**Hand-over after customer visit: robot floor cleaner**

The customer runs clean assembly workshops and wants a compact commercial vacuum-sweeping robot. Grit and hair on the dry, hard floors spoil their products, and night cleaning staff are hard to find. We expect to sell 2,000 a year. It is a middle-priced product: cost counts, but reliability comes first.

What they need:

- Fits between bench legs and under shelves: at most 420 mm wide, 480 mm long and 280 mm high.
- At most 16 kg with a full load of dust. One person carries it upstairs by hand; allow 140 N for the lift.
- Clears a strip at least 350 mm wide in one pass.
- Suction of 12 kPa with the inlet shut. Exhaust filtered to H13.
- Holds at least 1 litre, or 1 kg, of dirt.
- Cleans for 2 hours on a charge and travels at 0.5 m/s.
- Crosses 5 mm steps, 8 mm bevelled sills and 5 degree ramps.
- Finds its own way and never drives down a stair.
- Stops when it touches something ahead or at its side with less than 10 N. It must survive a 150 N push against a wall.
- A stop key on top cuts all motion.
- Cleaners empty the dirt and free hair from the brushes without workshop tools.

It must use the customer's docks. These send an infrared beacon and have two sprung pads, 208 mm apart across the robot and 10 mm high, giving 29.2 V and 5 A. Their stop can be moved to suit us.

We assemble and test in house. Our suppliers cover plastics and rubber moulding, castings, sheet metal, machining, gears, extrusions, springs, die-cut goods, circuit boards and catalogue components.

# The design

**1. What the floor asks of the wheels**

I size the drive at the 16 kg limit. A 5 degree ramp takes 16 × 9.81 × sin 5° = 14 N, rolling about 5 N, and accelerating at 1 m/s² 16 N. That is 35 N, or about 1.0 N m at each 120 mm wheel.

A 5 mm step is harder on the 40 mm front castor. At the 14 kg I estimate, it carries about 43 N, and needs 43 × 13.2/15 = 38 N of push. With 47 N on each drive wheel, the tyres need a grip of 38/94 = 0.40.

**2. Dirt above the battery**

Front castor, brush head, battery well, rear castor and a low, 161 mm long bin could lie in one row. They would need 75 + 72.5 + 108 + 75 + 161 = 491.5 mm before any walls, which is over the 480 mm limit. A taller, shorter bin would fit, but its air duct would have to pass the battery. So the bin sits above the battery, its inlet straight over the brush head's outlet, with the blower behind it. The ABS chassis is built round the battery well. A hollow bridge over the brush head ties the well to the front castor and carries the air duct.

**3. Eyes behind a window**

A lidar turret would see all round, but standing on the lid it reaches 248 + 37 = 285 mm, over the height limit. Sunk in by its 21 mm base it would fit, but take room from the bin and meet every shelf edge first. I put the lidar, a depth camera and a colour camera on one bent steel frame behind a front window. The price is that the robot cannot see behind itself.

Six cliff sensors look down. The front pair leads the castor's contact point by 56 mm. From 0.25 m/s the robot stops in 31 mm plus 5 mm of delay. Faster travel is allowed only straight ahead and away from mapped stairs, over mapped floor that the depth camera has already seen to be level.

**4. Wheels on arms that rest on stops**

A motor in line with the axle would have about 72 mm between battery well and wheel, even at the full 420 mm of width. The motor takes 50 mm of that, and the gear case needs 32. I put it at the pivot, behind the well, and make the gear case the swing arm, 84.3 mm long.

Soft suspension would let the body roll and pitch. Here the weight holds each arm on its upper stop, and the robot stands on two wheels and the front castor. A spring gives 1.6 N/mm × 24 mm = 38 N, which is 38 × 60/84.3 = 27 N at the wheel. That is less than the 47 N of weight, so it only drops the wheel into dips, by up to 16 mm. The rear castor rides 4 mm clear and catches the tail.

**5. Forty-two to one**

- Motor: 26 W, 4,000 rpm, 0.0625 N m. Stages of 4, 3.5 and 3 give 95 rpm, or 0.6 m/s.
- Torque: 0.0625 × 42 = 2.6 N m before losses. I rate it at 1.9 N m, against 1.0 needed on the ramp and 1.1 on a step, with 3 N m at peak.
- Gears: brass motor pinion, acetal first cluster, then sintered wheels and a brass pinion where tooth forces rise. The last mesh carries 3/0.0225 = 133 N at peak.
- Axle: 8 mm stainless steel in two 608 bearings. The static wheel load bends it to 47 × 15.5/50 = 15 MPa.
- Case: PA6-GF30, with bored bearing seats.

**6. A brush head that follows the floor**

A fixed head would lose the floor or jam on a step. This one hangs on two pins and rides on skids, free to move about 2 mm down and 8 mm up. The 53 mm roller has its axis 25 mm up, so its bristles press 1.5 mm. A 31 W motor drives it through a 3:1 toothed belt at 1,333 rpm. Its core is an aluminium extrusion with dovetails for two bristle strips and two rubber vanes.

Two side brushes, 284 mm apart and 52 mm in radius, sweep 388 mm and feed the 250 mm roller.

**7. Air from floor to tail**

Air passes through a rubber bellows, a non-return flap, the bin, a washable foam, an H13 filter and a bought 120 W, 12 kPa blower. Steel rings in the bellows' folds bear the vacuum. A rubber boot leads the exhaust to slots in the tail, so that it does not blow at the floor.

**8. Feeling a touch**

The bumper slides 4 mm on four posts in slots, so it can tilt without wedging. A switch behind each corner trips after 1.4 mm. The two springs then give 2 × 0.27 × 8.4 = 4.5 N, and four switches add at most 2.8 N. A second sliding bumper for each flank would add width. Instead, the cheeks bend on to a switch in each flank.

**9. Supply, stop and leads**

The docks' 29.2 V suits eight iron phosphate cells at 3.65 V. A 25.6 V, 15 Ah pack holds 384 Wh; at 170 W that is 2.3 hours.

The stop key opens a normally closed switch, which releases the relay for wheels, brushes and blower. It also cuts the lidar's 5 V on the main board; fed by the computer, the lidar would keep turning. Wheel leads leave the motors on the arms' pivot axis, so they only twist, and the roller motor's lead leaves its well through a grommet. All leads of the hood, which lifts off as one, join in one blind-mate connector. Most cables end in keyed plugs.

**10. Carrying and opening**

A folding handle in the lid leaves 90 × 30 mm for the hand. At 140 N the hinges take about 109 N and the lock 31 N. The lock turns with a coin, so the lid cannot spring open on the stairs.

**Making it at 2,000 a year**

- Chassis, covers, bin and brush housing: injection-moulded ABS or PC-ABS, with draft, even walls and rounded inside corners. The volume pays for moulds.
- Gear cases, hubs and handle: moulded PA6-GF30 for stiffness. Tyres: TPU moulded over the hubs.
- Sensor frame, brackets and plates: laser-cut sheet, bent where needed. The volume does not pay for stamping dies.
- Axles, spindles and contacts: turned. Brass pinions: turned and hobbed. Highly loaded gear wheels: sintered.
- Seals: die-cut foam. Bellows, boot and keys: compression-moulded.
- Bought: motors, blower, battery, filter, optics, computer, bearings, belt, castors and switches.

**Assembly and service**

1. Fit castors, side-brush motors, contacts and cliff sensors to the chassis.
2. Build wheel modules and brush head aside, then fit them from below.
3. Fit the nose: sensor frame, boards, front panel and bumper.
4. Build the hood aside: bay, blower, bin, lid, shell and keys. Lower it; this mates its plug and clamps the bellows. Screw it from below.
5. Fit battery, its plate and plug, the bottom cover, then the side brushes.

The bin lifts out under the lid. The roller guard opens by two finger latches, and the roller then draws off its square drive. The side brushes come off with a coin; cross-head screws would need a screwdriver. A battery change is workshop work: side brushes, nine cover screws and four plate screws come off first.

**Check against the brief**

- Width, length, height: met, at 375, 430 and 250 mm over cheeks, switch and lock, against 420, 480 and 280; the soft bristles reach 388 mm across.
- Mass: an estimated 14 kg, or 15 kg with dust, which leaves 1 kg for wheel brakes, touch strips and errors; to be weighed.
- 140 N lift: the handle's pins see only 70/12.6 = 6 MPa in shear. Handle, lid, hinges, lock, shell and the bay with its screws are to be tested, and at four times 157 N, the weight at the 16 kg limit: 628 N, for jerks on the stairs. With dust the robot weighs 147 N; if 140 N is also the most that the carrier may lift, that is a miss and mass must come off: the customer has to say.
- Strip width: the side brushes reach 388 mm; pick-up over 350 mm is to be tested.
- Suction: blower rated at 12 kPa; leakage to be tested. H13 filter: met; its seal is to be tested.
- Dirt: met, about 1.3 litres below the standpipe's top, against 1 litre; 1 kg allowed for.
- Two hours: 2.3 by calculation with a new battery at an estimated 170 W, before the wheel brakes' current; to be measured with them. Once the pack has lost about 11 % of its capacity, or sooner with that current, it falls short and must be replaced.
- Speed: 0.6 m/s on mapped floor already seen, away from stairs; missed elsewhere, where it is capped at 0.25 m/s. Doing 0.5 there takes 125 + 10 = 135 mm of cliff-sensor lead, which does not fit in 480 mm: is 0.25 enough for the customer?
- 5 mm steps: torque is enough, and the contacts clear them by 3 mm; the grip on a dusty floor, 0.40 for the castor and 24/55 = 0.44 as the drive wheels climb, is to be tested. 8 mm sills: to be tested. With the front castor on top, the tail sinks by 8 × 135/169 = 6.4 mm, so the rear castor touches down and only the springs press the drive wheels on the floor; if they slip, that castor must ride higher. The contacts stand 8 mm high, so they have no margin except the lift from the castor just ahead.
- 5 degree ramp: torque is enough. At its foot the rear castor touches down, and only the springs, with 27 N or less, press each wheel on the floor; the grip there is to be tested. There is no holding brake; after a stop the shorted motors let it creep at an estimated 20 mm/s. Each wheel motor needs a spring-applied brake of at least 14 × 0.06/(2 × 42) = 0.01 N m, at some cost in current; only about 10 mm lies between the motor and the rear castor's well, so room for it has still to be found.
- Navigation and stairs: to be tested. From 0.6 m/s it needs 180 + 12 = 192 mm to stop, but the cliff sensors lead by 56, so near mapped stairs, and on floor not yet mapped, it keeps to 0.25 m/s.
- Touch: ahead, the switches trip at 7.3 N by calculation, from 23 to 138 mm above the floor; missed higher up, where the front panel feels nothing, and lower down, where the bottom cover's nose does not either. At the side, an estimated 5 N on the cheeks, to be tested; missed on the flanks behind, above and below them. The tail has no touch sensor either. The panel must ride on switches of its own, the bumper must reach down to the cover's underside, 9 mm up, with notches that let the docks' 10 mm high pads pass, and flanks and tail need pressure-sensitive strips; whether these trip below 10 N is to be tested. After the trip the bumper has 2.6 mm of travel left, but stopping from 0.25 m/s takes 31 + 5 = 36 mm, so a fixed object can feel more than 10 N before the robot stands; to be tested. It therefore slows to 0.04 m/s before anything it sees, to stop in 0.8 + 0.8 = 1.6 mm, as a switch that trips 0.5 mm late leaves only 2.1. For the rest, a longer and softer bumper stroke has to be worked out: 36 mm more fits in 480 mm, but the 192 mm from 0.6 m/s does not; must the 10 N hold there too?
- 150 N push: the bumper's ribs land on the front panel, which needs firm stops behind it once it rides on switches; to be tested.
- Stop key: met for brushes, blower and lidar, and for the wheels on level floor. Missed on a ramp, where the robot creeps as above.
- Emptying and hair: met for the bin, with a coin for the lid, and for the roller. Met too for the side brushes, whose screws turn with the same coin: 0.4 N m takes 0.4/0.02 = 20 N at each edge of a 20 mm coin. How many removals the screws' locking patches stand is to be tested.
- Docks: three infrared receivers in the front panel; contacts 208 mm apart, 2 mm into the pads' height; docking to be tested.
- Reliability: not shown. The lives of the brushed motors, gears, belt and bellows have to be worked out and tested, for running hours that the customer must name.
- Cost: not costed. More than thirty moulds are the main risk.

**Open points**

None of these changes is in the model that follows.

- Needed before its release: wheel brakes, carrying strength, touch, proof of service life, the customer's answers on speed, running hours, the 140 N and the 10 N.

design.py (build123d, millimetres) builds the pieces and their assembly, and ends with product, the parts list, where each made piece names the folder of its shop programs. Its other words: bodies: what moves as one, the first standing still; joins: how the copies of a body hold; joints: a tree, each at 0 in the pose drawn; after: joints that move first; holds_by: the pair that keeps a setting, or hand, or load; flexible: thin and springy; stops: copies that meet at the end of a range; couples: gears, screws, belts and cables; followers: pushed along until they touch; rolls: how it runs on the floor; springs: their two ends; cables: drawn only; order: each copy with the way it comes from, and how far; show: about six seconds of the product at work; comes_out: pulls right out; along: threaded on before the wire is fixed; bends: pressed aside as the other moves; limbs: a latch, tab or flap that bends as part of its piece; yearly: how many are made in a year; spec: the ratings, loads, sizes and flows of such a product; drives: what moves each axis; tools: tool points with their payload. Part 1 of 5:

FILE: design.py
"""Compact commercial vacuum-sweeping robot. The nose points to -y; +x is the robot's own left."""
import functools
import math

from build123d import *


# ---------------------------------------------------------------- general
WALL = 3  # large covers and chassis
THIN = 2.5  # inner mouldings
DRAFT = 1  # degrees
LEAST_DRAFT = 0.6  # degrees, on tall walls and ribs
SHUT_OFF = 3  # degrees, on edges along which a mould's steel shuts on steel
BLEND, THIN_BLEND, RIB_BLEND = WALL / 2, THIN / 2, 0.6  # inside corners of mouldings, and the roots of their ribs
GATE_ROOM = 0.8  # over the stub of a gate, which stands 0.5 proud at most
SIDES = (1, -1)  # left, right
PILOT_22, PILOT_29, PILOT_30, PILOT_35 = 1.75, 2.3, 2.55, 2.8  # cored holes for thread-forming screws
CLEAR_3, CLEAR_35, CLEAR_4 = 3.4, 3.9, 4.5
INSERT_D, INSERT_L = 5, 8  # M4 heat-set insert
AXLE_PRESS, SEAT_PRESS = 0.006, 0.04  # k5 axles in their bearings; roller bearings in plastic, where they are also shut in along the axis
SPINDLE_PRESS = {"drive": 0.008, "idle": 0.007}  # m5 and k5; the C3 clearance of the bearings takes it up
SEAT_PLAY, END_FLOAT = 0.01, 0.3  # H7 seats of the wheel bearings, whose outer rings slide in

# ---------------------------------------------------------------- skin
TOP = 248
FOOT = (23, 181, -204.3, 213)  # height, half width, front, back
CREASE = (170, 179.5, -203, 211)
FACE_LEAN = 13.7  # degrees, above the crease
BROW_R = 12  # between face and top
BROW_Z = TOP - BROW_R
BROW_Y = -174.57  # the brow's centre
SHOULDER_R, SHOULDER_X, SHOULDER_Y = 9.3, 167, 196.7
CORNER_X = 163  # the front corners start here
TAIL_Y, TAIL_FULL = 50, 0.6  # where the round tail starts, and how full it is
BAND, BAND_FOOT = 164.3, 166.5  # half width of the opening for panel, strip and lid: at the top, at the foot
LID_BACK = 192
LEDGE = (150, 178)  # half width and back of the opening under the lid
LEDGE_FRONT = -84
SEAM_1, SEAM_2 = -173.2, -103.3
GAP = 0.8  # between covers
SHELL_SCREWS = [(s * x, y) for s in SIDES for x, y in ((157, -70), (157, 50), (86, 166))]
VENT_W, VENT_H, VENT_ZS = 96, 4, range(144, 209, 9)  # exhaust slots in the tail
ROCKER_AT, ROCKER_CUT = (0, 211, 110), (19.4, 13)  # main switch
WALL_SENSOR_AT, FLANK_SWITCH_AT, SNAP_IN_D = (179.9, -70, 131), (180.4, -120, 80), 12  # in each flank: one to the rear of the bumper's cheek, one under it

# ---------------------------------------------------------------- face; its pieces have x across, y up and z forward
FACE = -CREASE[2]
WINDOW_W, WINDOW_H, WINDOW_Z = 239, 31, 216
LIGHT_X, LIGHT_Z, LIGHT_L, LIGHT_W, LIGHT_SLANT = 152.5, 222, 33, 7, 5
PORT_Z, PORT_D, PORT_XS = 185, 8, (-89, 0, 89)
LENS_D, LENS_XS = 10, (-131, -43, 43, 131)
LENS_SEAT = 194
TAB_W, TAB_H = 54, 14.5
TAB_TILT = (90 + FACE_LEAN) / 2
IR_BOARD, IR_BOARD_AT, IR_SCREWS = (290, 18), 188, (-110, -22, 22, 110)
LIGHT_BOARD, LIGHT_BOARD_AT = (27, 38), 178
LIGHT_BOARD_X, LIGHT_SCREW_X, LIGHT_SCREW_PITCH = 146.5, 138, 24
PANEL_SCREWS = [(s * x, z) for s in SIDES for x, z in ((100, 72), (136, 160))]
BOARD_T, BOARD_R = 1.6, 2

# ---------------------------------------------------------------- bumper
BUMPER_HALF, BUMPER_FACE, BUMPER_CROWN, BUMPER_R = 184.8, 211, 2.5, 21.8
BUMPER_FOOT, BUMPER_TOP, CHEEK_TOP, BUMPER_END = 23, 138, 171, 95
BUMPER_TRAVEL = 4
CHEEK_FLARE, CHEEK_BEND = 1.5, 2  # degrees: the cheeks stand off the shell, and a hit from the side bends them in
GUIDES = [(s * 125, z) for s in SIDES for z in (48, 112)]
GUIDE_D, GUIDE_END, GUIDE_CUP = 8, 190, 14  # each post passes only the thin floor of a wide cup, so the bumper tilts without wedging
GUIDE_SLOT = (10.5, 8.5)  # the slots run inward: pushed on a corner, the bumper swings about its far posts
BUMPER_RIBS = (30, 62, 98, 132)  # carry a hit in the middle out to the switches
RETURNS = [(s * 65, 80) for s in SIDES]  # return springs
RETURN_D, RETURN_WIRE, RETURN_COILS, RETURN_FREE = 9, 0.6, 7, 28
RETURN_SEAT, RETURN_PAD = 188, 209
BUMP_SWITCH, UPPER_SWITCH = (127, -186, 32), (158, -186, 117)  # one behind each of the four corners, so that any hit from ahead trips one
SWITCH_PITCH, SWITCH_T, SWITCH_CASE = 8.3, 5.4, (-6.65, 6.65, -3, 5.4)  # long-stroke switch: it trips 9.8 +-0.5 from its holes, and its lever bottoms at 6.2
SWITCH_FREE, SWITCH_TIP = 11.2, 7  # the lever's tip; the bumper trips it after 1.4 of its 4 mm
PLUNGER_FREE, PLUNGER_STROKE, SNAP_IN_FLANGE = 3.4, 2.6, 0.8  # a flank switch opens after 0.7 of its cheek's way; anywhere on the cheek 5 N gives 0.8 or more, and 30 N 1.2
FINGERS = [(s * x, z) for s in SIDES for x, z in ((BUMP_SWITCH[0] + SWITCH_TIP, BUMP_SWITCH[2] + SWITCH_T / 2), (UPPER_SWITCH[0] - SWITCH_T / 2, UPPER_SWITCH[2] + SWITCH_TIP))]

# ---------------------------------------------------------------- top
KEYS = {"stop": (0, -133, 43), "start": (127, -127, 27)}  # x, y, diameter
GAUGE_AT, GAUGE = (74.5, -125), (57, 11)
PLATE_AT, PLATE, PLATE_R = (-90, -132), (64, 38), 3
KEY_BOARD, KEY_BOARD_AT = (184, 52), (56, -135, 236)  # its upper face
KEY_SWITCH_H = {"stop": 7.4, "start": 1.5}  # over the board: the plunger of a D2F-01 microswitch, which opens at 7.0, and a TL3342 tact switch
KEY_SCREWS = [(-30, -116), (-30, -154), (34, -154), (104, -154), (104, -113), (142, -154)]
STRIP_SCREWS = [(s * 155, y) for s in SIDES for y in (-118, -158)]
POCKET_HALF, POCKET_Y, POCKET_FLOOR, POCKET_BLEND = 55, (-77, -23), 235.5, 1.5
HANDLE_AT, HANDLE_HALF, HANDLE_R = (-27.9, 242.4), 49.5, 5
HANDLE_REACH, HANDLE_BAR, HANDLE_LEG, FINGER_GAP = 46, 10, 4.5, 4  # raised, it leaves the hand 90 x 30 over the lid; folded, a fingertip gets under the bar
HANDLE_PIN_X, HANDLE_PIN_L = 46.5, 24  # pressed home on a step, each pin reaches 15 mm into the lid
HINGE_AT, HINGE_XS, LID_OPEN = (-87.5, 240), (60.5, 72.5), 92  # two lugs a side
BARREL_X, BARREL_D, BARREL_L, HINGE_PIN_L = 76.5, 8, 16, 22  # friction inserts, 0.5 N m each: the lid's weight asks 0.65 N m at most
RIB_FOOT, LID_RIB_X = 234, HINGE_XS[1] + 3.7
LOCK_Y, LOCK_HEAD, LOCK_D, LOCK_FLATS, LOCK_GRIP, LOCK_CAM, CAM_T = 152, 31, 22, 20, 18, 35, 3
PIN_D = 4

# ---------------------------------------------------------------- chassis
UNDER, FLOOR, RIM_TOP = 20, 23, 45
COVER_Z, CUP_Z = 9, 14.5  # bottom cover's underside, and the seats of its screws: the robot is rated for steps of 5 mm and bevelled sills of 8
COVER_SCREWS = [(0, -195)] + [(s * x, y) for s in SIDES for x, y in ((163, -186), (112, -27), (36, 108), (52, 180))]
WELL = (-79, 79, -32, 76)  # battery well, inside
WELL_ROOF, SCREW_CUP = 121, 3.5  # the bay's screws are sunk in the roof, clear of the pack
SPRUE_CUP = (0, -8)  # a blind cup like theirs takes the sprue
BATTERY, BATTERY_Y = (150, 102, 97.5), 22
PAD, PAD_T = (90, 70, 5), 5
BATTERY_SCREWS = [(s * x, y) for s in SIDES for x, y in ((90, -22), (34, 87))]
PLUG_ROOM, PLUG_ROOF = (-25, 25, 66, 108), 56  # behind the well and open below: the pack's lead is plugged here, after the pack is in
XT60_AT, XT60, XT60_PITCH, XT60_SEAT, XT60_MOUTH = (0, 97), (16, 8.4), 25, 65, 48  # XT60 panel plug, facing down
CASTORS = [(0, -149), (0, 155)]
TAIL_LIFT = 4  # the robot stands on its wheels and the front castor; the rear castor only catches the tail
CASTOR_D, CASTOR_H, CASTOR_TRAIL, CASTOR_ROOM = 40, 52, 15, 75
CASTOR_PLATE_D, CASTOR_PLATE_T, CASTOR_RING, STEM_HOLE, NUT_ROOM = 70, 3, 60, 8.4, 19  # a steel plate takes the stem, and hands a step's blow to the wall of the well
CLIFFS = [(s * x, y, s * ear) for s in SIDES for x, y, ear in ((88, -190, 1), (163, -119, -1), (72, 168, 1))]  # nose, ahead and outboard of the tyre, tail; the ear's way
CLIFF, CLIFF_EAR = (18, 10), 14.5
CONTACTS = [(s * 104, -122) for s in SIDES]
CONTACT_D, CONTACT_H, CONTACT_SPIGOT, CONTACT_EDGES, CONTACT_THREAD, CONTACT_DRILL = 14, 12, 6, (0.3, 1), 10.5, 12
BRUSHES = [(s * 142, -157) for s in SIDES]
BRUSH_SEAT, BRUSH_R, BRUSH_OFFSET, BRUSH_RING, BRUSH_POSE = 35, 52, 7, 31, 35
BRUSH_HUB, BRUSH_SCREW_Z, BRUSH_HEAD, BRUSH_HOLE, BRUSH_ARM_TOP, BRUSH_ROOM = (14, 25.5), 11.6, (11, 2.4), 3.2, 17, 54
TUFT_AT, TUFT_D, TUFT_DEPTH, TUFT_SLOPE, BRUSH_ARM_W = (13, 11.8), 2.5, 6, 20, 4.5  # off the floor, the straight tufts reach 3 mm below it
HEAD_OPENING, HEAD_ROOF = (-160, 168, -108, -35.5), 66  # the head floats in a closed well, which keeps its dust from boards and optics
MOTOR_DOME, DOME_ROOF, GABLE_X, GABLE_ROOF = (48, HEAD_OPENING[1], -102, -47), 112.5, 122, 76  # the well rises over the roller's drive
ARM_POCKET, ARM_ROOF = (74.5, 86.5, -161, -98), 49  # and reaches forward over the head's two arms; its inner walls take a push from the side, and keep the float pins in their eyes
DOME_GROMMET = (60, -88)  # for the roller motor's lead
BRIDGE_HALF, BRIDGE_FOOT, BRIDGE_KNEE = 46, -125, -78  # a hollow bridge over the head ties the front castor to the battery well, and carries the duct
POCKET_GAP, POCKET_TAPER = 1.3, 12  # round the wheel modules, at the underside; degrees
SADDLES, SADDLE_Z, SADDLE = (-20, 30), 116.5, (14, 18)  # on the battery well; the opening for the leads

# ---------------------------------------------------------------- wheel modules; their pieces have x along the arm and z outward
WHEEL_D, WHEEL_W, AXLE_Y, CASE_X = 120, 26, 35, 97
STAGES = ((0.6, 17, 68), (0.8, 16, 56), (1, 15, 45))  # module, pinion, wheel: 42 to 1
SHAFTS = [sum(m * (a + b) / 2 for m, a, b in STAGES[:k]) for k in range(4)]  # motor, two clusters, axle
ARM = SHAFTS[3]
PIVOT_Y, PIVOT_Z = AXLE_Y + ARM, WHEEL_D / 2
# The robot's weight, 47 N a wheel, holds the arms on their upper stops, so that drive and turns neither unload a tyre nor roll the body.
# The springs only drop the wheels into dips. The controller brakes at 1 m/s2, half of what would lift the body off the stops.
# It caps the speed at 0.25 m/s, from which the robot stops in 36 of the 56 mm by which the front cliff sensors lead the castor.
# It allows 0.6 m/s, which needs 190 mm, only straight ahead, on mapped floor away from stairs, and while the computer reports every 0.1 s that the depth camera,
# which sees the floor from 560 mm ahead of the castor, has already seen the next 400 mm to be level.
# Before anything that the robot sees, it slows to 0.04 m/s.
ARM_RANGE = (0, 11)  # degrees: 16 mm of drop
CASE_R, CASE_SPLIT, CASE_W, CASE_FLOOR = 27, 16, 32, 3
CASE_SCREWS = [(x, s * y) for s in SIDES for x, y in ((-15.6, 15.6), (ARM + 22, 22))]
MOTOR_D, MOTOR_L, MOTOR_SHAFT, MOTOR_FLAT = 42, 50, 5, 0.5
MOTOR_SCREWS = [(17.5, 0), (0, 17.5), (-17.5, 0), (0, -17.5)]
COLLAR_D, COLLAR_L, BUSH_D = 48, 12, 53
BUSH_SCREWS = [(s * 23.5, 23.5) for s in SIDES]
BUSH_SEAT, PIVOT_SEAT, PIVOT_BOSS_D = 86.5, 36.5, 10
PIVOT_SHOULDER, PIVOT_HEAD = (5, 6), (9, 4)  # shoulder screw 5 x 6, M4: with it and the bush off, arm and wheel come out of the cover
PIVOT_END = CASE_X + PIVOT_SEAT + PIVOT_SHOULDER[1]
LUG_HALF, LUG_Z, SPRING_ARM = 8, (12, 16), 60
PINION_Z, CLUSTER_1_Z, CLUSTER_2_Z, OUTPUT_Z = (5.5, 12.5), (6.5, 11.5, 19.5), (12.5, 18.5, 28), (20, 28)
GEAR_PIN_Z, GEAR_PIN_L = (2, 5), 28
PIN_SEAT, PIN_SLOT, THRUST_D = PIN_D + 0.05, PIN_D + 0.4, 6.6  # in the lid; the slot lies along the line of centres, and its flats take the teeth's force
CLUSTER_2_BORE, CLUSTER_2_HUB, HUB_PRESS, LEAD_IN = PIN_D + 0.1, 10, 0.04, 0.4
THINNING = 0.1  # of each tooth, in modules
BEARING_608, BEARING_625 = (8, 22, 7, 12.5), (5, 16, 5, 8.5)  # bore, outside, width, inner ring
AXLE_Z = (3, 10, 20, 29, 36, 55)  # end, collar, gear seat, journal, wheel flat, end
AXLE_COLLAR, AXLE_SEAT, FLAT_DEPTH = 12, 10, 1
WHEEL_Z, RIM_R = 48, 53
WHEEL_ARCH, WHEEL_BOX = (128.5, 162, -29, 99), (95.3, 134.4, 3, 149.5)  # inside of the outer cover
ARCH_R, ARCH_Z, DECK_Z = 63.5, 67, 98
MODULE_SCREWS = [(108, -12), (151, 110), (108, 162)]
SPRING_D, SPRING_WIRE, SPRING_COILS = 13, 1.6, 24  # 1.6 N/mm
SPRING_FREE, SPRING_FITTED = 62, 86  # both inside the hooks, from seat to seat: 39 N, which is 27 N at the wheel
EYE_D, LUG_SEAT, ANCHOR_SEAT = 3, 12, 11.5  # the hooks bear so far ahead of the lug's middle, and behind the post's
SPRING_X, SPRING_Z, POST_D = CASE_X + sum(LUG_Z) / 2, PIVOT_Z + SPRING_ARM, 10
POST_Y, POST_TOP = PIVOT_Y - LUG_SEAT - SPRING_FITTED - ANCHOR_SEAT, SPRING_Z - 1
DROP_SWITCH = (103.5, 95.3, DECK_Z + THIN)

# ---------------------------------------------------------------- cleaning head; its origin is the roller's middle
ROLLER_AT, ROLLER_D, ROLLER_L, CORE_D, SQUARE_HOLE = (0, -72, 25), 53, 250, 28, 8.4  # the bristles press 1.5 mm on the floor
VANE_D, ROLLER_POSE = 51, 45
TUNNEL_R, HEAD_HALF, HEAD_FOOT, GUARD_FOOT = 30, 138, -13, -21
FLOAT_AT, FLOAT_RANGE, FLOAT_X = (-68, 9), (-2, 7), 83  # the guard's two skids ride on the floor, and can follow it 2 mm down and 8 up
BRACKET_SCREWS = [(65, -12), (65, 12)]  # about the pivot
EAR_X, HOOK_BAR, LATCH_BAR = 147, (30.5, 33.5), (-31.5, -28.2)  # the guard hooks over the rear bars and latches over the front ones
LATCH_ROOT, LATCH_T, LATCH_BARB, LATCH_FOOT = 120, 2.5, 1.5, -19  # 6 N frees each latch
AIRWAY, OUTLET_Y, OUTLET_TOP, SPIGOT_L = (64, 17), 16, 49, 13
DUCT_WALL, DUCT_NECK, DUCT_FOLD, DUCT_FLANGE, FLANGE_T, FLANGE_SQUEEZE = 1.5, 3, 8.5, 9.5, 2.5, 0.5  # neck, folds and flange stand so far round the airway
RING_WIRE, RING_ZS = 2, (62, 74, 86)  # a steel ring in each fold bears the vacuum
BELT_PITCH, BELT_TEETH, BELT_W, PULLEYS, BELT_CENTRES = 2, 90, 6, (16, 48), 57.1  # GT2, 180 long
BELT_CASE_R, BELT_COVER_Z, PULLEY_Z = 20.5, 22.5, 5
BELT_TAKE_UP, BELT_LET_OFF = 0.6, 3.5  # the motor slides out to tension the belt, and in until the belt clears its pulley's flange
BELT_CASE_SCREWS = [(30, s * 24) for s in SIDES]
BELT_COVER_SCREWS = [(28, 0), (70.5, 0)]
ROLLER_MOTOR_SCREWS = [(0, s * 12.5) for s in SIDES]
BOSS_D = 21
SQUARES = {"drive": (8, 114, 125), "idle": (8, 109, 125)}  # across flats, from, to; 0.25 to 0.55 of play in the core as extruded
ROLLER_DRAW = 19  # with the guard off, the roller is drawn so far off its square, through the housing's open end
CAP_SKIRT, CAP_SKIRT_T = 4.5, 1.8  # the nylon guard grows up to 2.2 mm in damp air, all toward the idle end: the bearing cap's skirt stays in the tunnel
CAP_REST_X, CAP_REST_Y, CAP_REST_T = 132, 18, 2  # and its foot stays on two ribs of the guard
SPINDLE_Z = (127, 128)  # shoulder, journal
SPINDLE_COLLAR, SPINDLE_SHOULDER = 10.5, 7.5
SPINDLE_ENDS = {"drive": 159, "idle": 133}
PEG_R, PEG_D = 9.5, 4

# ---------------------------------------------------------------- bin and blower
BAY, BAY_R, BAY_DRAFT = (-104, 104, -76, 88), 14, 2  # inside, at its top
SEAL_GAP = 2.9  # all seals are soft foam, 10 kPa at their squeeze; those that the bin slides on are faced with slip film
BAY_FOOT, BAY_FLOOR, BAY_TOP = WELL_ROOF + SCREW_CUP + WALL, 137.5, 221
BAY_SCREWS = [(s * 60, y) for s in SIDES for y in (-8, 58)]
BAY_MIDDLE, BAY_PIN, INLET_Y = (0, 10), 4.4, ROLLER_AT[1] + OUTLET_Y
BIN_FOOT, BIN_TOP, BIN_RIM, BIN_LID_Z = BAY_FLOOR + SEAL_GAP, 228, 4, 229
BIN_LID_GATE = (0, -5)
BIN = (BAY[0] + 0.6, BAY[1] - 0.6, BAY[2] + 0.1, BAY[3] - SEAL_GAP)  # outside, level with the bay's top; the port seal pushes it against the front wall
GASKET_EDGES, GASKET_T, LAND = (BIN_RIM - 1.3, -2), 1.5, (-0.3, 0.7)  # the gasket bears only on the wall's top: where that land ends, and its height
CATCH_Y, CATCH_Z, CATCH_HALF, CATCH_DEPTH, LOOP_HALF, THUMB_Z = 24, 204, 6, 2, 13, 187  # the lid's two loop latches; off centre, they key the bin in its bay
NICHE = (118, 14, 184)  # in the bay, for each latch: reach, half width, floor
FLAP, FLAP_R, FLAP_Y, FLAP_FOLD = (70, 29.5, 1), 4, -51.75, -45  # non-return flap on the standpipe
FLAP_STUDS, STUD_D, FLAP_HOLE = [(x, -41) for x in (-20, 0, 20)], 2.2, 1.8
FILTER, FILTER_Y, FILTER_Z = (190, 22, 78), 59, (BIN_FOOT + THIN + BIN_LID_Z) / 2
SPONGE_T, FILTER_SEAL_T, FILTER_SEAL_R = 5, 8, (2, 6.5)  # the washable foam ahead of the filter; the seal, and its corners below and above
FILTER_SQUEEZE = {"walls": 0.27, "floor and lid": 0.35}
BLOWER_Z, BLOWER_Y, BLOWER_D, PORT_BORE, BLOWER_ROOM = 176, 98, 66, 42, 50
BLOWER_SCREWS = [(41 * math.cos(math.radians(a)), 41 * math.sin(math.radians(a))) for a in (0, 120, 240)]
GRILLE_XS, GRILLE_BAR = (-12.6, -4.2, 4.2, 12.6), (1.8, 4)  # bars across the port keep fingers from the impeller
BOOT_CUFF, BOOT_FLARE, BOOT_MOUTH, BOOT_Z, BOOT_LEAD_Y = (110, 126), 176, (101, 71, 5), 175.5, 148  # the exhaust boot leads from the blower to the slots
MAGNET_AT, MAGNET_D, BIN_SENSOR_AT, BIN_SENSOR_HOLE = (-93.5, -30), 10, (-111.5, -30), (-111.5, -50)
CLIPS, CLIP_X, CLIP = (-40, 50), -87, (13, 6)  # under the bay; the opening for the leads
FOAM_T, INLET_SEAL, PORT_SEAL = 4, (AIRWAY[0] + 14, AIRWAY[1] + 14), PORT_BORE + 10

# ---------------------------------------------------------------- sensor frame and electronics
SHEET, BEND_R = 2, 2
FRAME_Y, SHELF_Z, SHELF_BACK, FEET_BACK = -178, 188, -128, -145
FRAME_LEGS, FRAME_WINGS, SHELF_HALF = (90, 114, 45, 62), (95, 172), 112
STAYS, STAY_W, STAY_HOLE = [(s * 103, -97) for s in SIDES], 18, 9  # pegs of the bay hold the shelf's two arms against a knock
STAY_SLOT = STAY_HOLE + 2  # the right arm's hole is a slot across the robot: it takes up the scatter of the pegs' distance
FRAME_SCREWS = [(s * 102, y) for s in SIDES for y in (-164, -152)]
WING_LIP = -193  # the wings' edges are bent forward, for the upper bump switches
HOOD_PLUG_AT, HOOD_PLUG, HOOD_PLUG_PITCH, HOOD_PLUG_Z = (0, -97), (46, 12), 64, 210  # blind-mate connector: all the hood's leads join as it is lowered
PRONGS, ANTENNA_AT, ANTENNA_GROMMET = (24, 40), (62, 150), (90, 150)
STANDOFF_L = 8
MAIN_BOARD, MAIN_BOARD_Z = (170, 96), 118
MAIN_SCREWS = [(x, MAIN_BOARD_Z + s * 43) for x in (-80, 0, 80) for s in SIDES]
COMPUTER, COMPUTER_AT = (56, 65), (124, 133.5)
COMPUTER_SCREWS = [(COMPUTER_AT[0] + a * 24.5, COMPUTER_AT[1] + b * 29) for a in SIDES for b in SIDES]
SPEAKER_AT = (-124, 122)
SPEAKER_SCREWS = [(SPEAKER_AT[0] + s * 16.5, SPEAKER_AT[1] + s * 16.5) for s in SIDES]
LIDAR_AT, CAMERA_AT, DEPTH_AT = (0, -160), (-54, -156), (66, -156)
OPTIC_SCREWS = [(at[0] + s * half, at[1]) for at, half in ((LIDAR_AT, 14), (CAMERA_AT, 9), (DEPTH_AT, 22.5)) for s in SIDES]
# sockets of the main board: x, height
SOCKETS = {"battery": (-60, 104), "main switch": (-73, 120), "charge": (-62, 77), "blower": (-70, 134), "right wheel": (-66, 148), "right brush": (-76, 90),
           "left wheel": (66, 148), "roller": (72, 134), "left brush": (76, 90), "computer": (72, 106), "keys": (22, 160), "ir row": (-22, 160),
           "left light": (44, 160), "right light": (-44, 160), "left drop": (74, 120), "right drop": (-44, 148), "left bump": (64, 77), "right bump": (-42, 77),
           "left front cliff": (49, 77), "left side cliff": (33, 77), "left rear cliff": (17, 77), "right front cliff": (-29, 77), "right side cliff": (-15, 77),
           "right rear cliff": (-12, 87), "hood sensors": (21, 148), "lidar": (0, 148)}

BASE = (Align.CENTER, Align.CENTER, Align.MIN)
CUT = Mode.SUBTRACT


# ================================================================ features
def lean(height, angle=DRAFT):
    return abs(height) * math.tan(math.radians(angle))


def polar(radius, angle):
    return radius * math.cos(math.radians(angle)), radius * math.sin(math.radians(angle))


def prism(sketch, z0, z1, angle=DRAFT):
    """The sketch, true to size at z0, drawn out to z1 and narrowing by the draft angle."""
    with BuildPart() as part:
        extrude(Pos(0, 0, z0) * sketch, z1 - z0, dir=(0, 0, 1))
        if angle:
            neutral = Plane((0, 0, z0), z_dir=(0, 0, z1 - z0))
            draft(part.faces().filter_by(lambda f: abs(f.normal_at().Z) < 0.01), neutral, angle)
    return part.part


def block(x0, x1, y0, y1, z0, z1, r=0, angle=DRAFT):
    with BuildSketch() as outline, Locations(((x0 + x1) / 2, (y0 + y1) / 2)):
        RectangleRounded(abs(x1 - x0), abs(y1 - y0), r) if r else Rectangle(abs(x1 - x0), abs(y1 - y0))
    return prism(outline.sketch, z0, z1, angle)


def oval(at, length, width, z0, z1, angle=DRAFT, turn=0):
    with BuildSketch() as outline, Locations(at):
        SlotOverall(length, width, rotation=turn)
    return prism(outline.sketch, z0, z1, angle)


def rods(spots, z0, z1, d, angle=0):
    """Round bars of diameter d at z0."""
    planes = [Plane((x, y, z0), z_dir=(0, 0, z1 - z0)) for x, y in spots]
    high = abs(z1 - z0)
    return [Solid.make_cone(d / 2, d / 2 - lean(high, angle), high, p) if angle else Solid.make_cylinder(d / 2, high, p) for p in planes]


def cross_rod(x0, x1, y, z, d):
    return Solid.make_cylinder(d / 2, abs(x1 - x0), Plane((x0, y, z), z_dir=(x1 - x0, 0, 0)))


def long_rod(x, y0, y1, z, d, angle=0):
    return (Plane((x, y0, z), z_dir=(0, y1 - y0, 0)).location * rods([(0, 0)], 0, abs(y1 - y0), d, angle)[0])


def bosses(spots, z0, z1, d, angle=DRAFT):
    add(rods(spots, z0, z1, d, angle))


def holes(spots, z0, z1, d, angle=0):
    add(rods(spots, z0, z1, d, angle), mode=CUT)


def pilots(spots, mouth, end, d):
    """Cored holes that narrow from their mouth."""
    holes(spots, mouth, end, d, LEAST_DRAFT)


def turned(*profile):
    """A solid of revolution about z, from (radius, z) corners."""
    with BuildPart() as part:
        with BuildSketch(Plane.XZ):
            Polygon(*profile, align=None)
        revolve(axis=Axis.Z)
    return part.part


def slab(plane, corners, start, end):
    """A polygon in the plane, drawn out along its normal."""
    with BuildPart() as part:
        with BuildSketch(plane.offset(start)):
            Polygon(*corners, align=None)
        extrude(amount=end - start, dir=plane.z_dir)
    return part.part


def rounded_end(form, z, radius):
    """The form, with the rim of its flat end at z rounded."""
    with BuildPart() as part:
        add(form)
        fillet(flats(part, z).edges(), radius)
    return part.part


def flats(part, z):
    return part.faces().filter_by(Plane.XY).filter_by_position(Axis.Z, z - 0.01, z + 0.01)


def roots(part, z, way=1):
    """The edges in which walls and ribs rise (way 1) or hang (way -1) from the flat faces at z."""
    sides = set(part.faces().filter_by(lambda f: way * (f.center().Z - z) > 0.01).edges())
    return flats(part, z).edges().filter_by(lambda e: e in sides)


def inside_corners(part):
    """The edges in which two faces meet in a sharp inside corner."""
    normals, found = {}, ShapeList()
    for face in part.faces():
        for edge in face.edges().filter_by(lambda e: e.length > 0.1):
            normal = face.normal_at(edge @ 0.5)
            if normal.cross(normals.setdefault(edge, normal)).dot(edge % 0.5) < -0.3:
                found.append(edge)
    return found


def grown(box, by):
    return box[0] - by, box[1] + by, box[2] - by, box[3] + by


def d_shape(d, depth):
    """A round hole with one flat, toward +y."""
    with BuildSketch() as outline:
        Circle(d / 2)
        with Locations((0, d - depth)):
            Rectangle(d, d, mode=CUT)
    return outline.sketch


def teeth(module, count, turn=0):
    """Involute teeth of 20 degrees, one of them at the angle turn."""
    pitch = module * count / 2
    base, tip, root = pitch * math.cos(math.radians(20)), pitch + module, pitch - 1.25 * module
    involute = lambda r: math.degrees(math.tan(a := math.acos(min(base / r, 1))) - a)
    half = lambda r: math.degrees((math.pi / 2 - THINNING) / count) + involute(pitch) - involute(r)
    low = max(base, root)
    radii, edges = (low, (low + tip) / 2, tip), []
    for k in range(count):
        middle = turn + 360 * k / count
        up, down = [polar(r, middle - half(r)) for r in radii], [polar(r, middle + half(r)) for r in radii[::-1]]
        corners = [down[2], polar(root, middle + half(low)), polar(root, middle + 360 / count - half(low)), polar(low, middle + 360 / count - half(low))]
        edges += [Edge.make_three_point_arc(*up), Edge.make_line(up[2], down[0]), Edge.make_three_point_arc(*down)]
        edges += [Edge.make_line(a, b) for a, b in zip(corners, corners[1:]) if math.dist(a, b) > 1e-6]
    return Face(Wire(edges))


# ================================================================ skin
def plan(z, half, front, back, corner=None):
    """The D-shaped outline at one height."""
    corner = corner or half - CORNER_X
    knee = TAIL_Y + TAIL_FULL * (back - TAIL_Y)
    return Face(Wire([
        Edge.make_line((corner - half, front, z), (half - corner, front, z)),
        Edge.make_tangent_arc((half - corner, front, z), (1, 0, 0), (half, front + corner, z)),
        Edge.make_line((half, front + corner, z), (half, TAIL_Y, z)),
        Edge.make_bezier((half, TAIL_Y, z), (half, knee, z), (TAIL_FULL * half, back, z), (0, back, z)),
        Edge.make_bezier((0, back, z), (-TAIL_FULL * half, back, z), (-half, knee, z), (-half, TAIL_Y, z)),
        Edge.make_line((-half, TAIL_Y, z), (-half, front + corner, z)),
        Edge.make_tangent_arc((-half, front + corner, z), (0, -1, 0), (corner - half, front, z))]))


def stack(*rows, ruled=True):
    with BuildPart() as part:
        loft([plan(*row) for row in rows], ruled=ruled)
    return part.part


@functools.cache
def skin(inset=0):
    """The body's outer form, or the room that lies inset inside it."""
    lower = [(z, half - inset, front + inset, back - inset) for z, half, front, back in (FOOT, CREASE)]
    lower[0] = (FOOT[0] - bool(inset), *lower[0][1:])
    shoulder = []
    for k in range(6):
        angle = FACE_LEAN + (85 - FACE_LEAN) * k / 5
        (ahead, rise), out = polar(BROW_R - inset, angle), polar(SHOULDER_R - inset, angle)[0]
        shoulder.append((BROW_Z + rise, SHOULDER_X + out, BROW_Y - ahead, SHOULDER_Y + out))
    with BuildPart() as form:
        add(stack(*lower, shoulder[0]))
        add(stack(*shoulder, ruled=False))
    return form.part


def band(less=0):
    """Corners, across and up, of the opening between the shell's front edges."""
    return [(less - BAND_FOOT, FOOT[0] - 2), (BAND_FOOT - less, FOOT[0] - 2), (BAND - less, TOP + 1), (less - BAND, TOP + 1)]


def tail_openings():
    """Exhaust slots and the main switch's seat."""
    rear = Plane((0, ROCKER_AT[1], 0), x_dir=(-1, 0, 0), z_dir=(0, 1, 0)).location
    slots = [oval((0, z), VENT_W, VENT_H, -16, 12, 0) for z in VENT_ZS]
    w, h, z = ROCKER_CUT[0] / 2, ROCKER_CUT[1] / 2, ROCKER_AT[2]
    return [rear * s for s in (*slots, block(-w, w, z - h, z + h, -6, 12, angle=0), block(-w - 2, w + 2, z - h - 2, z + h + 2, 0, 12, 1, 0))]


def flank_holes():
    """For the wall sensors and the flank switches."""
    return [cross_rod(s * (x - 6), s * (x + 30), y, z, SNAP_IN_D + 0.2) for s in SIDES for x, y, z in (WALL_SENSOR_AT, FLANK_SWITCH_AT)]


def lid_recess():
    return stack((TOP - WALL, BAND, LEDGE_FRONT - 10, LID_BACK + GAP, 2), (TOP + 1, BAND + 0.1, LEDGE_FRONT - 10, LID_BACK + GAP + 0.1, 2))


def make_shell():
    seat, keeper = TOP - WALL, TOP - LOCK_GRIP
    with BuildPart() as shell:
        add(skin())
        add(skin(WALL), mode=CUT)
        add(stack((seat - WALL, BAND + 2, LEDGE_FRONT - 6, LID_BACK + 2.8, 2), (seat + 0.6, BAND + 2.2, LEDGE_FRONT - 6, LID_BACK + 3, 2)))  # ledge for the lid
        add(lid_recess(), mode=CUT)
        add(stack((seat - 5, LEDGE[0], LEDGE_FRONT - 10, LEDGE[1], 2), (TOP, LEDGE[0], LEDGE_FRONT - 10, LEDGE[1], 2)), mode=CUT)
        add(slab(Plane.XZ, band(), -LEDGE_FRONT, 220), mode=CUT)
        bosses(SHELL_SCREWS, seat - 1, BAY_TOP, 8.5)
        pilots(SHELL_SCREWS, BAY_TOP, seat - 2, PILOT_35)
        add(block(-18, 18, LEDGE[1] + 1, LEDGE[1] + 4.5, seat - 1, keeper, 1))  # keeper for the lock's cam, with a ramp at each end
        add([slab(Plane.XZ, [(s * 9, keeper), (s * 19, keeper), (s * 19, keeper + 1.8)], -LEDGE[1] - 6, -LEDGE[1]) for s in SIDES], mode=CUT)
        add(tail_openings() + flank_holes(), mode=CUT)
    return shell.part


@functools.cache
def face_form(inset=0):
    """The front panel's outer form, or what lies inset behind it."""
    r, back = BROW_R - inset, -SEAM_1 + GAP / 2
    on_brow = lambda angle: (BROW_Z + polar(r, angle)[1], polar(r, angle)[0] - BROW_Y)
    foot, extra = FOOT[0] + 0.3 - bool(inset), bool(inset)
    with BuildPart() as form:
        with BuildSketch(Plane.YZ) as side:
            with BuildLine():
                Polyline(on_brow(90), (BROW_Z + r, back - extra), (foot, back - extra), (foot, FACE - inset), (CREASE[0] - lean(inset, FACE_LEAN / 2), FACE - inset), on_brow(FACE_LEAN))
                ThreePointArc(on_brow(FACE_LEAN), on_brow(TAB_TILT), on_brow(90))
            make_face()
            fillet(side.vertices().filter_by(lambda v: abs(v.X - CREASE[0]) < 2), 50 - inset)
        extrude(amount=BAND_FOOT + 2 + extra, both=True)
    return form.part


def on_face(x, height, depth=0):
    """A place on the leaning part of the face, depth under its surface."""
    return Location((x, height, FACE - lean(height - CREASE[0], FACE_LEAN) - depth / math.cos(math.radians(FACE_LEAN))), (-FACE_LEAN, 0, 0))


TAB_SEAT = Location((0, BROW_Z, -BROW_Y), (-TAB_TILT, 0, 0)) * Pos(0, 0, BROW_R * math.cos(math.radians(90 - TAB_TILT)))
LIGHT_SCREWS = [(s * LIGHT_SCREW_X, LIGHT_Z + k * LIGHT_SCREW_PITCH / 2) for s in SIDES for k in SIDES]
LENS_HOLES = [(PORT_D, [(x, PORT_Z) for x in PORT_XS]), (LENS_D, [(x, PORT_Z) for x in LENS_XS])]


def make_front_panel():
    ir_screws = [(x, PORT_Z) for x in IR_SCREWS]
    with BuildPart() as behind:
        bosses(PANEL_SCREWS, FACE, -FRAME_Y, 8.5)
        bosses(GUIDES, FACE, GUIDE_END, GUIDE_CUP + 4.5)
        bosses(RETURNS, FACE, RETURN_SEAT - THIN, RETURN_D + 7.5)
        bosses(ir_screws, FACE, IR_BOARD_AT, 7)
        bosses(LIGHT_SCREWS, FACE, LIGHT_BOARD_AT, 7.5)
        for d, spots in LENS_HOLES:
            bosses(spots, FACE, LENS_SEAT, d + 4)
        add(TAB_SEAT * block(-TAB_W / 2 - 3, TAB_W / 2 + 3, -10, 10, -2.2, 3, angle=0))
        add(face_form(WALL / 2), mode=Mode.INTERSECT)
    with BuildPart() as panel:
        add(face_form())
        add(face_form(WALL), mode=CUT)
        with BuildSketch() as edges:
            Polygon(*band(0.3), align=None)
        add(prism(edges.sketch, -SEAM_1, FACE + 1, LEAST_DRAFT), mode=Mode.INTERSECT)
        add(behind.part)
        add(oval((0, WINDOW_Z), WINDOW_W, WINDOW_H, 180, FACE, 0), mode=CUT)
        add([oval((s * LIGHT_X, LIGHT_Z), LIGHT_L + 0.2, LIGHT_W + 0.4, 180, FACE, 0, 90 + s * LIGHT_SLANT) for s in SIDES], mode=CUT)
        add(TAB_SEAT * block(-TAB_W / 2 - 0.2, TAB_W / 2 + 0.2, -12, 12, 0, 5, angle=0), mode=CUT)
        add(TAB_SEAT * turned((0, -GATE_ROOM), (2, -GATE_ROOM), (4, 0), (0, 0)), mode=CUT)  # for the stub of the tab's gate
        for d, spots in LENS_HOLES:
            holes(spots, LENS_SEAT, FACE, d)
        pilots(PANEL_SCREWS, -FRAME_Y, FACE - 4, PILOT_35)
        holes(ir_screws, IR_BOARD_AT, IR_BOARD_AT + 9, PILOT_29)
        holes(LIGHT_SCREWS, LIGHT_BOARD_AT, LIGHT_BOARD_AT + 7.8, PILOT_29)
        holes(GUIDES, GUIDE_END + THIN, FACE, GUIDE_CUP, -DRAFT)
        add([oval((x - math.copysign((GUIDE_SLOT[0] - GUIDE_SLOT[1]) / 2, x), z), *GUIDE_SLOT, GUIDE_END, GUIDE_END + THIN, 0) for x, z in GUIDES], mode=CUT)
        holes(RETURNS, RETURN_SEAT, FACE, RETURN_D + 1.5, -DRAFT)
        holes(FINGERS, FACE - WALL, FACE, 7)
        holes([(SPEAKER_AT[0] + a, SPEAKER_AT[1] + b) for a in (-14, 14) for b in (-4, 2, 8)], FACE - WALL, FACE, 3.5)
    return panel.part


def make_window():
    with BuildPart() as window:
        add(oval((0, 0), WINDOW_W + 8, WINDOW_H + 8, 0, -2, 0))  # flange, bonded behind the panel
        add(oval((0, 0), WINDOW_W - 0.6, WINDOW_H - 0.4, 0, 1.5, 0))
        add(oval((0, 0), WINDOW_W - 5, WINDOW_H - 5, -2, -0.7, 0), mode=CUT)
    return window.part


def make_light_guide():
    with BuildPart() as guide:
        add(oval((0, 0), LIGHT_L, LIGHT_W, 0, WALL, DRAFT, 90))
        add(block(-6, 6, 1.5 - LIGHT_L / 2, LIGHT_L / 2 - 1.5, 0, -1.5, 2, 0))
        add(oval((0, 0), LIGHT_L - 7, LIGHT_W - 3.6, -1.5, 1, DRAFT, 90), mode=CUT)
    return guide.part


def make_lens(d):
    with BuildPart() as lens:
        r = d / 2 - 0.08
        add(turned((r - 1.4, -1.2), (r + 1.5, -1.2), (r + 1.5, 0), (r, 0), (r, 2.6), (r - 0.1, 3.8), (r - 0.6, 4.3), (0, 4.3), (0, 2.8), (r - 1.5, 2.8)))
    return lens.part


def make_port_lens():
    return make_lens(PORT_D)


def make_emitter_lens():
    return make_lens(LENS_D)


def make_tab():
    with BuildPart() as tab:
        add(block(-TAB_W / 2, TAB_W / 2, -TAB_H / 2, TAB_H / 2, 0, 2.2, 1, 10))
    return tab.part


@functools.cache
def bumper_form(inset=0):
    half, front, end = BUMPER_HALF - inset, BUMPER_FACE - inset, BUMPER_END - bool(inset)
    knee = BUMPER_FACE - BUMPER_R
    flare = half + lean(knee - end, CHEEK_FLARE)
    with BuildPart() as form:
        with BuildSketch(Plane.XZ):
            with BuildLine():
                Polyline((half, knee), (flare, end), (-flare, end), (-half, knee))
                RadiusArc((-half, knee), (-CORNER_X, front), BUMPER_R - inset)
                ThreePointArc((-CORNER_X, front), (0, front + BUMPER_CROWN), (CORNER_X, front))
                RadiusArc((CORNER_X, front), (half, knee), BUMPER_R - inset)
            make_face()
        extrude(amount=200 + bool(inset), dir=(0, 1, 0))
    return form.part


BUMPER_EDGE = [(BUMPER_FOOT, BUMPER_FACE + 4), (BUMPER_FOOT + 1.5, BUMPER_END - 2)]  # the lower edge rises toward the rear


def make_bumper():
    stop = FACE + BUMPER_TRAVEL  # the upright ribs land on the panel at full travel
    mid_wall = lambda x: BUMPER_FACE - THIN / 2 + BUMPER_CROWN * (1 - (x / CORNER_X) ** 2)
    with BuildPart() as inside:
        add([block(-146, 146, z - 0.8, z + 0.8, BUMPER_FACE + 1.8, stop + 0.3, angle=LEAST_DRAFT) for z in BUMPER_RIBS])
        bosses(GUIDES, BUMPER_FACE + 2, GUIDE_END, GUIDE_D + 0.3, LEAST_DRAFT)
        bosses(RETURNS, BUMPER_FACE + 2, RETURN_PAD, RETURN_D + 1)
        bosses(RETURNS, RETURN_PAD, RETURN_PAD - 7, RETURN_D - 2)
        bosses(FINGERS, BUMPER_FACE + 2, SWITCH_FREE - BUMP_SWITCH[1], 4.4)
        add(bumper_form(THIN / 2), mode=Mode.INTERSECT)
    with BuildPart() as bumper:
        add(bumper_form())
        add(bumper_form(THIN), mode=CUT)
        with BuildSketch(Plane.YZ):
            with BuildLine():
                Polyline((CHEEK_TOP, 178), (CHEEK_TOP + 1.2, BUMPER_END - 2), *BUMPER_EDGE[::-1], (BUMPER_TOP - 0.2, BUMPER_FACE + 4), (BUMPER_TOP, BUMPER_FACE - 0.5))
                Bezier((BUMPER_TOP, BUMPER_FACE - 0.5), (BUMPER_TOP + 0.5, 195), (CHEEK_TOP - 0.4, 196), (CHEEK_TOP, 178))
            make_face()
        extrude(amount=200, both=True, mode=Mode.INTERSECT)
        add(inside.part)
        add([block(x - 0.85, x + 0.85, BUMPER_FOOT + 5, BUMPER_TOP - 4, mid_wall(x), stop, angle=LEAST_DRAFT) for x in (-150, -100, -35, 0, 35, 100, 150)])
        pilots(GUIDES, GUIDE_END, stop + 1, PILOT_30)
        holes(RETURNS, RETURN_PAD - 7, RETURN_PAD + 1, RETURN_D - 5, DRAFT)
    return bumper.part


def make_strip():
    seat, board = TOP - WALL, KEY_BOARD_AT[2]
    front, back, half = SEAM_1 + GAP / 2, SEAM_2 - GAP, BAND - GAP
    with BuildPart() as strip:
        add(block(-half, half, front, back, seat, TOP, 1, 0))
        add([block(2 - half, half - 2, y - 1, y + 1, seat, seat - 8, 0.6) for y in (front + 5, back - 1.8)])  # ribs
        bosses(STRIP_SCREWS, seat, BAY_TOP, 7.5)
        pilots(STRIP_SCREWS, BAY_TOP, seat - 0.5, PILOT_29)
        bosses(KEY_SCREWS, seat, board, 6)
        holes(KEY_SCREWS, board, seat + 0.5, PILOT_29)
        for x, y, d in KEYS.values():
            bosses([(x, y)], seat, board + 1.8, d + 6.5)  # clamps the key's skirt
            holes([(x, y)], board, seat, d + 3.2, DRAFT)
            holes([(x, y)], seat - 1, TOP, d)
        add(oval(GAUGE_AT, *GAUGE, seat, TOP, 0), mode=CUT)
        x, y = PLATE_AT
        add(block(x - PLATE[0] / 2 - 0.3, x + PLATE[0] / 2 + 0.3, y - PLATE[1] / 2 - 0.3, y + PLATE[1] / 2 + 0.3, TOP - 0.5, TOP, 3.3, 0), mode=CUT)
    return strip.part


def make_key(d, roof, *stem):
    """A silicone key: its foot is clamped on the board, its web springs back, and its roof or stem works the switch."""
    r, top = d / 2 - 0.3, TOP + 0.4 - KEY_BOARD_AT[2]
    with BuildPart() as key:
        add(turned((0, top - 0.4), (r - 4, top - 0.4), (r - 3.4, top), (r - 0.7, top), (r, top - 0.7), (r, 4.6), (r + 1.3, 2.2), (r + 3.4, 2.2), (r + 3.4, 0),
                   (r + 0.7, 0), (r + 0.5, 1.8), (r - 1, 4.4), (r - 2.4, 4.4), (r - 2.6, roof), *(stem or [(0, roof)])))
    return key.part


def make_stop_key():
    return make_key(KEYS["stop"][2], KEY_SWITCH_H["stop"] + 0.1)


def make_start_key():
    roof, tip = 9, KEY_SWITCH_H["start"] + 0.3
    return make_key(KEYS["start"][2], roof, (3, roof), (2.5, tip), (0, tip))


def make_gauge_lens():
    with BuildPart() as lens:
        add(oval((0, 0), GAUGE[0] - 0.3, GAUGE[1] - 0.3, 0, WALL - 0.2, 0))
        add(oval((0, 0), GAUGE[0] + 4, GAUGE[1] + 4, 0, -1.5, 0))
        add(oval((0, 0), GAUGE[0] - 4, GAUGE[1] - 4, -1.5, 1, 0), mode=CUT)
    return lens.part


def make_name_plate():
    with BuildPart() as plate:
        with BuildSketch():
            RectangleRounded(*PLATE, PLATE_R)
        extrude(amount=0.5)
    return plate.part


def lid_pin_holes():
    bores = ((POCKET_HALF - 3, HINGE_AT, PIN_D + 0.3), (BARREL_X, HINGE_AT, BARREL_D - 0.04), (POCKET_HALF - 3, HANDLE_AT, PIN_D + 0.2))
    return [cross_rod(s * x, s * (BAND + 10), y, z, d) for s in SIDES for x, (y, z), d in bores]

def lock_outline(more=0):
    with BuildSketch() as outline:
        Circle((LOCK_D + more) / 2)
        Rectangle(LOCK_FLATS + more, 2 * LOCK_D, mode=Mode.INTERSECT)
    return outline.sketch


def make_lid():
    seat, pocket, r = TOP - WALL, (-POCKET_HALF, POCKET_HALF, *POCKET_Y), BARREL_D / 2 + THIN
    with BuildPart() as knuckle:  # takes a friction insert
        add(block(-BARREL_L / 2 - 1, BARREL_L / 2 + 1, HINGE_AT[0] - r, HINGE_AT[0] + r, seat, HINGE_AT[1] - r))
        fillet(knuckle.edges().filter_by(Axis.X).group_by(Axis.Z)[0], r - 0.7)
    with BuildPart() as bearing:  # for a pin of the handle, from the pocket's wall to the next rib
        half, reach = (LID_RIB_X - POCKET_HALF - 1) / 2, PIN_D / 2 + WALL
        add(block(-half, half, HANDLE_AT[0] - reach, HANDLE_AT[0] + reach, seat, HANDLE_AT[1] - reach))
        fillet(bearing.edges().filter_by(Axis.X).group_by(Axis.Z)[0], reach - 0.7)
    with BuildPart() as lid:
        add(stack(*[(z, BAND - GAP, SEAM_2 + GAP, LID_BACK, 1) for z in (seat, TOP)]))
        add(block(*grown(pocket, WALL), seat, POCKET_FLOOR - THIN, 4))
        for s in SIDES:  # ribs and hinge cheeks
            add(block(s * (HINGE_XS[0] - 5), s * (HINGE_XS[0] - 2.4), SEAM_2 + GAP + 1, POCKET_Y[0] - 1.5, seat, RIB_FOOT, angle=LEAST_DRAFT))
            add(block(s * (LID_RIB_X - 1.3), s * (LID_RIB_X + 1.3), SEAM_2 + GAP + 1, 148, seat, RIB_FOOT, angle=LEAST_DRAFT))
            add([Pos(s * (BARREL_X + BARREL_L / 2), 0) * knuckle.part, Pos(s * (LID_RIB_X - half), 0) * bearing.part])
            add(block(s * 16, s * 18.2, POCKET_Y[1] + 1.5, 130, seat, RIB_FOOT, angle=LEAST_DRAFT))
            add(block(s * 48, s * 50.2, POCKET_Y[1] + 1.5, 168, seat, RIB_FOOT, angle=LEAST_DRAFT))
            add(block(s * 104, s * 106.2, -20, 132, seat, RIB_FOOT, angle=LEAST_DRAFT))
        add([block(-half, half, y - 1.1, y + 1.1, seat, RIB_FOOT, angle=LEAST_DRAFT) for y, half in ((-10, 146), (55, 146), (110, 126))])
        bosses([(s * LID_RIB_X, y) for s in SIDES for y in (-10, 55)], seat, BIN_LID_Z + 2, 4.4)  # they hold the bin down
        fillet(roots(lid, seat, -1), RIB_BLEND)
        add(rounded_end(block(*pocket, POCKET_FLOOR, TOP, 0.8, -DRAFT), POCKET_FLOOR, RIB_BLEND), mode=CUT)
        fillet(lid.faces().sort_by(Axis.Z)[-1].inner_wires()[0].edges(), POCKET_BLEND)
        add(lid_pin_holes(), mode=CUT)
        add(Pos(0, LOCK_Y) * prism(lock_outline(0.4), seat, TOP, 0), mode=CUT)
    return lid.part


def handle_pin_holes():
    """Each ends in a step, and goes on as a small hole, through which the pin is driven out."""
    return [cross_rod(s * x, s * (POCKET_HALF + 5), 0, 0, d) for s in SIDES for x, d in ((HANDLE_PIN_X, PIN_D - 0.04), (HANDLE_HALF - HANDLE_LEG - 0.5, 2.5))]


def make_handle():
    """A bail about its pivot: its legs lie on the pocket's floor, and its bar, cored from below, stands clear of it."""
    front, under, inner = -HANDLE_REACH, POCKET_FLOOR - HANDLE_AT[1], HANDLE_HALF - HANDLE_LEG
    with BuildPart() as handle:
        add([block(-HANDLE_HALF, HANDLE_HALF, front, 0, 0, z) for z in (under, HANDLE_R)])
        fillet(handle.faces().sort_by(Axis.Z)[-1].edges().sort_by(Axis.Y)[0], 2.5)
        add([block(-inner, inner, front + HANDLE_BAR, 8, 0, z, 3, -DRAFT) for z in (under, HANDLE_R)], mode=CUT)
        add(block(4 - inner, inner - 4, front - 1, front + HANDLE_BAR + 1, under + FINGER_GAP, under, angle=-30), mode=CUT)
        fillet(handle.edges().filter_by(lambda e: e.length > inner and abs(e.center().Y - front - HANDLE_BAR) < 0.3 and abs(e.center().Z) > 1), 1.5)  # where the fingers bear
        add([cross_rod(s * (inner + 0.4), s * (POCKET_HALF - 0.4), 0, 0, 2 * HANDLE_R - 0.6) for s in SIDES])
        add([block(x0, x1, front + THIN, front + HANDLE_BAR - THIN, under, HANDLE_R - THIN, 1) for x0, x1 in ((THIN - HANDLE_HALF, -16), (-14, 14), (16, HANDLE_HALF - THIN))], mode=CUT)
        add(handle_pin_holes(), mode=CUT)
    return handle.part


# ================================================================ chassis
@functools.cache
def cover_form(inset=0):
    rows = [(COVER_Z + inset, 175.5, -199.5, 207.5), (COVER_Z + 4 + inset / 2, 178.7, -202.7, 210.7), (UNDER + bool(inset), 179, -203, 211)]
    return stack(*[(z, half - inset * (0.5 if k == 0 else 1), front + inset * (0.5 if k == 0 else 1), back - inset * (0.5 if k == 0 else 1)) for k, (z, half, front, back) in enumerate(rows)])


def cliff_windows(z0, z1):
    return [block(x - CLIFF[0] / 2 - 0.2, x + CLIFF[0] / 2 + 0.2, y - CLIFF[1] / 2 - 0.2, y + CLIFF[1] / 2 + 0.2, z0, z1, angle=0) for x, y, _ in CLIFFS]


def make_bottom_cover():
    floor, nose = COVER_Z + THIN, COVER_SCREWS[0]
    with BuildPart() as cups:
        bosses(COVER_SCREWS, COVER_Z, CUP_Z + 2, 12.5)
        bosses(COVER_SCREWS, CUP_Z + 2, UNDER, 7.5)
        add(block(-6.2, 6.2, nose[1] - 9, nose[1], COVER_Z, CUP_Z + 2))
        add(block(-FOOT[1], FOOT[1], HEAD_OPENING[3] - 0.3, HEAD_OPENING[3] + 1.7, COVER_Z, UNDER))  # carries the rear wall of the head's well on down
        add(cover_form(THIN / 2), mode=Mode.INTERSECT)
    with BuildPart() as cover:
        add(cover_form())
        add(rounded_end(cover_form(THIN), floor, THIN_BLEND), mode=CUT)
        add(cups.part)
        add([block(-70, 70, y - 0.8, y + 0.8, floor, floor + 3) for y in (-20, 22, 64)])
        fillet(inside_corners(cover).filter_by(GeomType.LINE).filter_by(lambda e: abs(e.center().X) < 1 and 100 < e.length and abs(e.center().Y) < 100), RIB_BLEND)
        holes(COVER_SCREWS[1:], COVER_Z, CUP_Z, 8, DRAFT)
        add(oval((0, nose[1] - 6), 20, 8, COVER_Z, CUP_Z, DRAFT, 90), mode=CUT)
        holes(COVER_SCREWS, CUP_Z, UNDER, CLEAR_3)
        holes(CASTORS, COVER_Z, floor, CASTOR_ROOM)
        holes(BRUSHES, COVER_Z, floor, BRUSH_ROOM)
        holes(CONTACTS, COVER_Z, floor, CONTACT_D + 1)
        add(cliff_windows(COVER_Z, floor), mode=CUT)
        add(block(*HEAD_OPENING[:2], HEAD_OPENING[2] - 1.5, HEAD_OPENING[3] - 1.5, COVER_Z, floor, 4, 0), mode=CUT)
        add([block(s * WHEEL_ARCH[0], s * WHEEL_ARCH[1], AXLE_Y - 52, AXLE_Y + 55, COVER_Z, floor, 4, 0) for s in SIDES], mode=CUT)
    return cover.part


BRUSH_MOTORS = [(x, y + BRUSH_OFFSET) for x, y in BRUSHES]
BRUSH_SCREWS = [(x + polar(BRUSH_RING / 2, a)[0], y + polar(BRUSH_RING / 2, a)[1]) for x, y in BRUSH_MOTORS for a in (90, 210, 330)]
FLOAT_Y, FLOAT_Z = ROLLER_AT[1] + FLOAT_AT[0], ROLLER_AT[2] + FLOAT_AT[1]
BRACKET_HOLES = [(s * x, FLOAT_Y + y) for s in SIDES for x, y in BRACKET_SCREWS]
MODULE_HOLES = [(s * x, y) for s in SIDES for x, y in MODULE_SCREWS]
CLIFF_SCREWS = [(x + ear * CLIFF_EAR, y) for x, y, ear in CLIFFS]
CASTOR_SEATS = [(*at, CASTOR_H + lift) for at, lift in zip(CASTORS, (0, TAIL_LIFT))]
PLATE_HOLES = [polar(CASTOR_RING / 2, 45 + 90 * k) for k in range(4)]
XT60_SCREWS = [(XT60_AT[0] + s * XT60_PITCH / 2, XT60_AT[1]) for s in SIDES]
BUMP_SCREWS = [(s * BUMP_SWITCH[0] + k * SWITCH_PITCH / 2, BUMP_SWITCH[1]) for s in SIDES for k in SIDES]


def well(form, roof, out):
    """A well of the chassis, its roof's edges rounded: by half a wall inside, and by a wall more outside."""
    return rounded_end(form, roof + out, BLEND + out)


def bridge(out):
    """The room under the bridge, grown by out; its slope lands on the front castor's well."""
    rear, toe, roof = WELL[2] - 2.2 + 5 * out, BRIDGE_FOOT - out, WELL_ROOF + out
    side = [(rear + 1, UNDER), (rear + 1, roof), (BRIDGE_KNEE - out / 2, roof), (toe, CASTOR_H - 8 + out / 2), (toe - 1, UNDER)]
    with BuildPart() as form:
        add(block(-BRIDGE_HALF - out, BRIDGE_HALF + out, toe, rear, UNDER, roof, angle=LEAST_DRAFT))
        add(slab(Plane.YZ, side, -2 * BRIDGE_HALF, 2 * BRIDGE_HALF), mode=Mode.INTERSECT)
        fillet(form.edges().filter_by(lambda e: e.center().Z > UNDER + 1), BLEND + out)
    return form.part


def head_well(out):
    """The rooms in which the head floats, grown by out."""
    x0, x1, front, back = ARM_POCKET
    rooms = [((HEAD_OPENING[0], GABLE_X + 20, *HEAD_OPENING[2:]), HEAD_ROOF, 4), ((GABLE_X, *HEAD_OPENING[1:]), GABLE_ROOF, 4), (MOTOR_DOME, DOME_ROOF, 4),
             (ARM_POCKET, ARM_ROOF, 2.5), ((-x1, -x0, front, back), ARM_ROOF, 2.5)]
    return [well(block(*grown(room, out), UNDER, roof + out, r + out), roof, out) for room, roof, r in rooms]
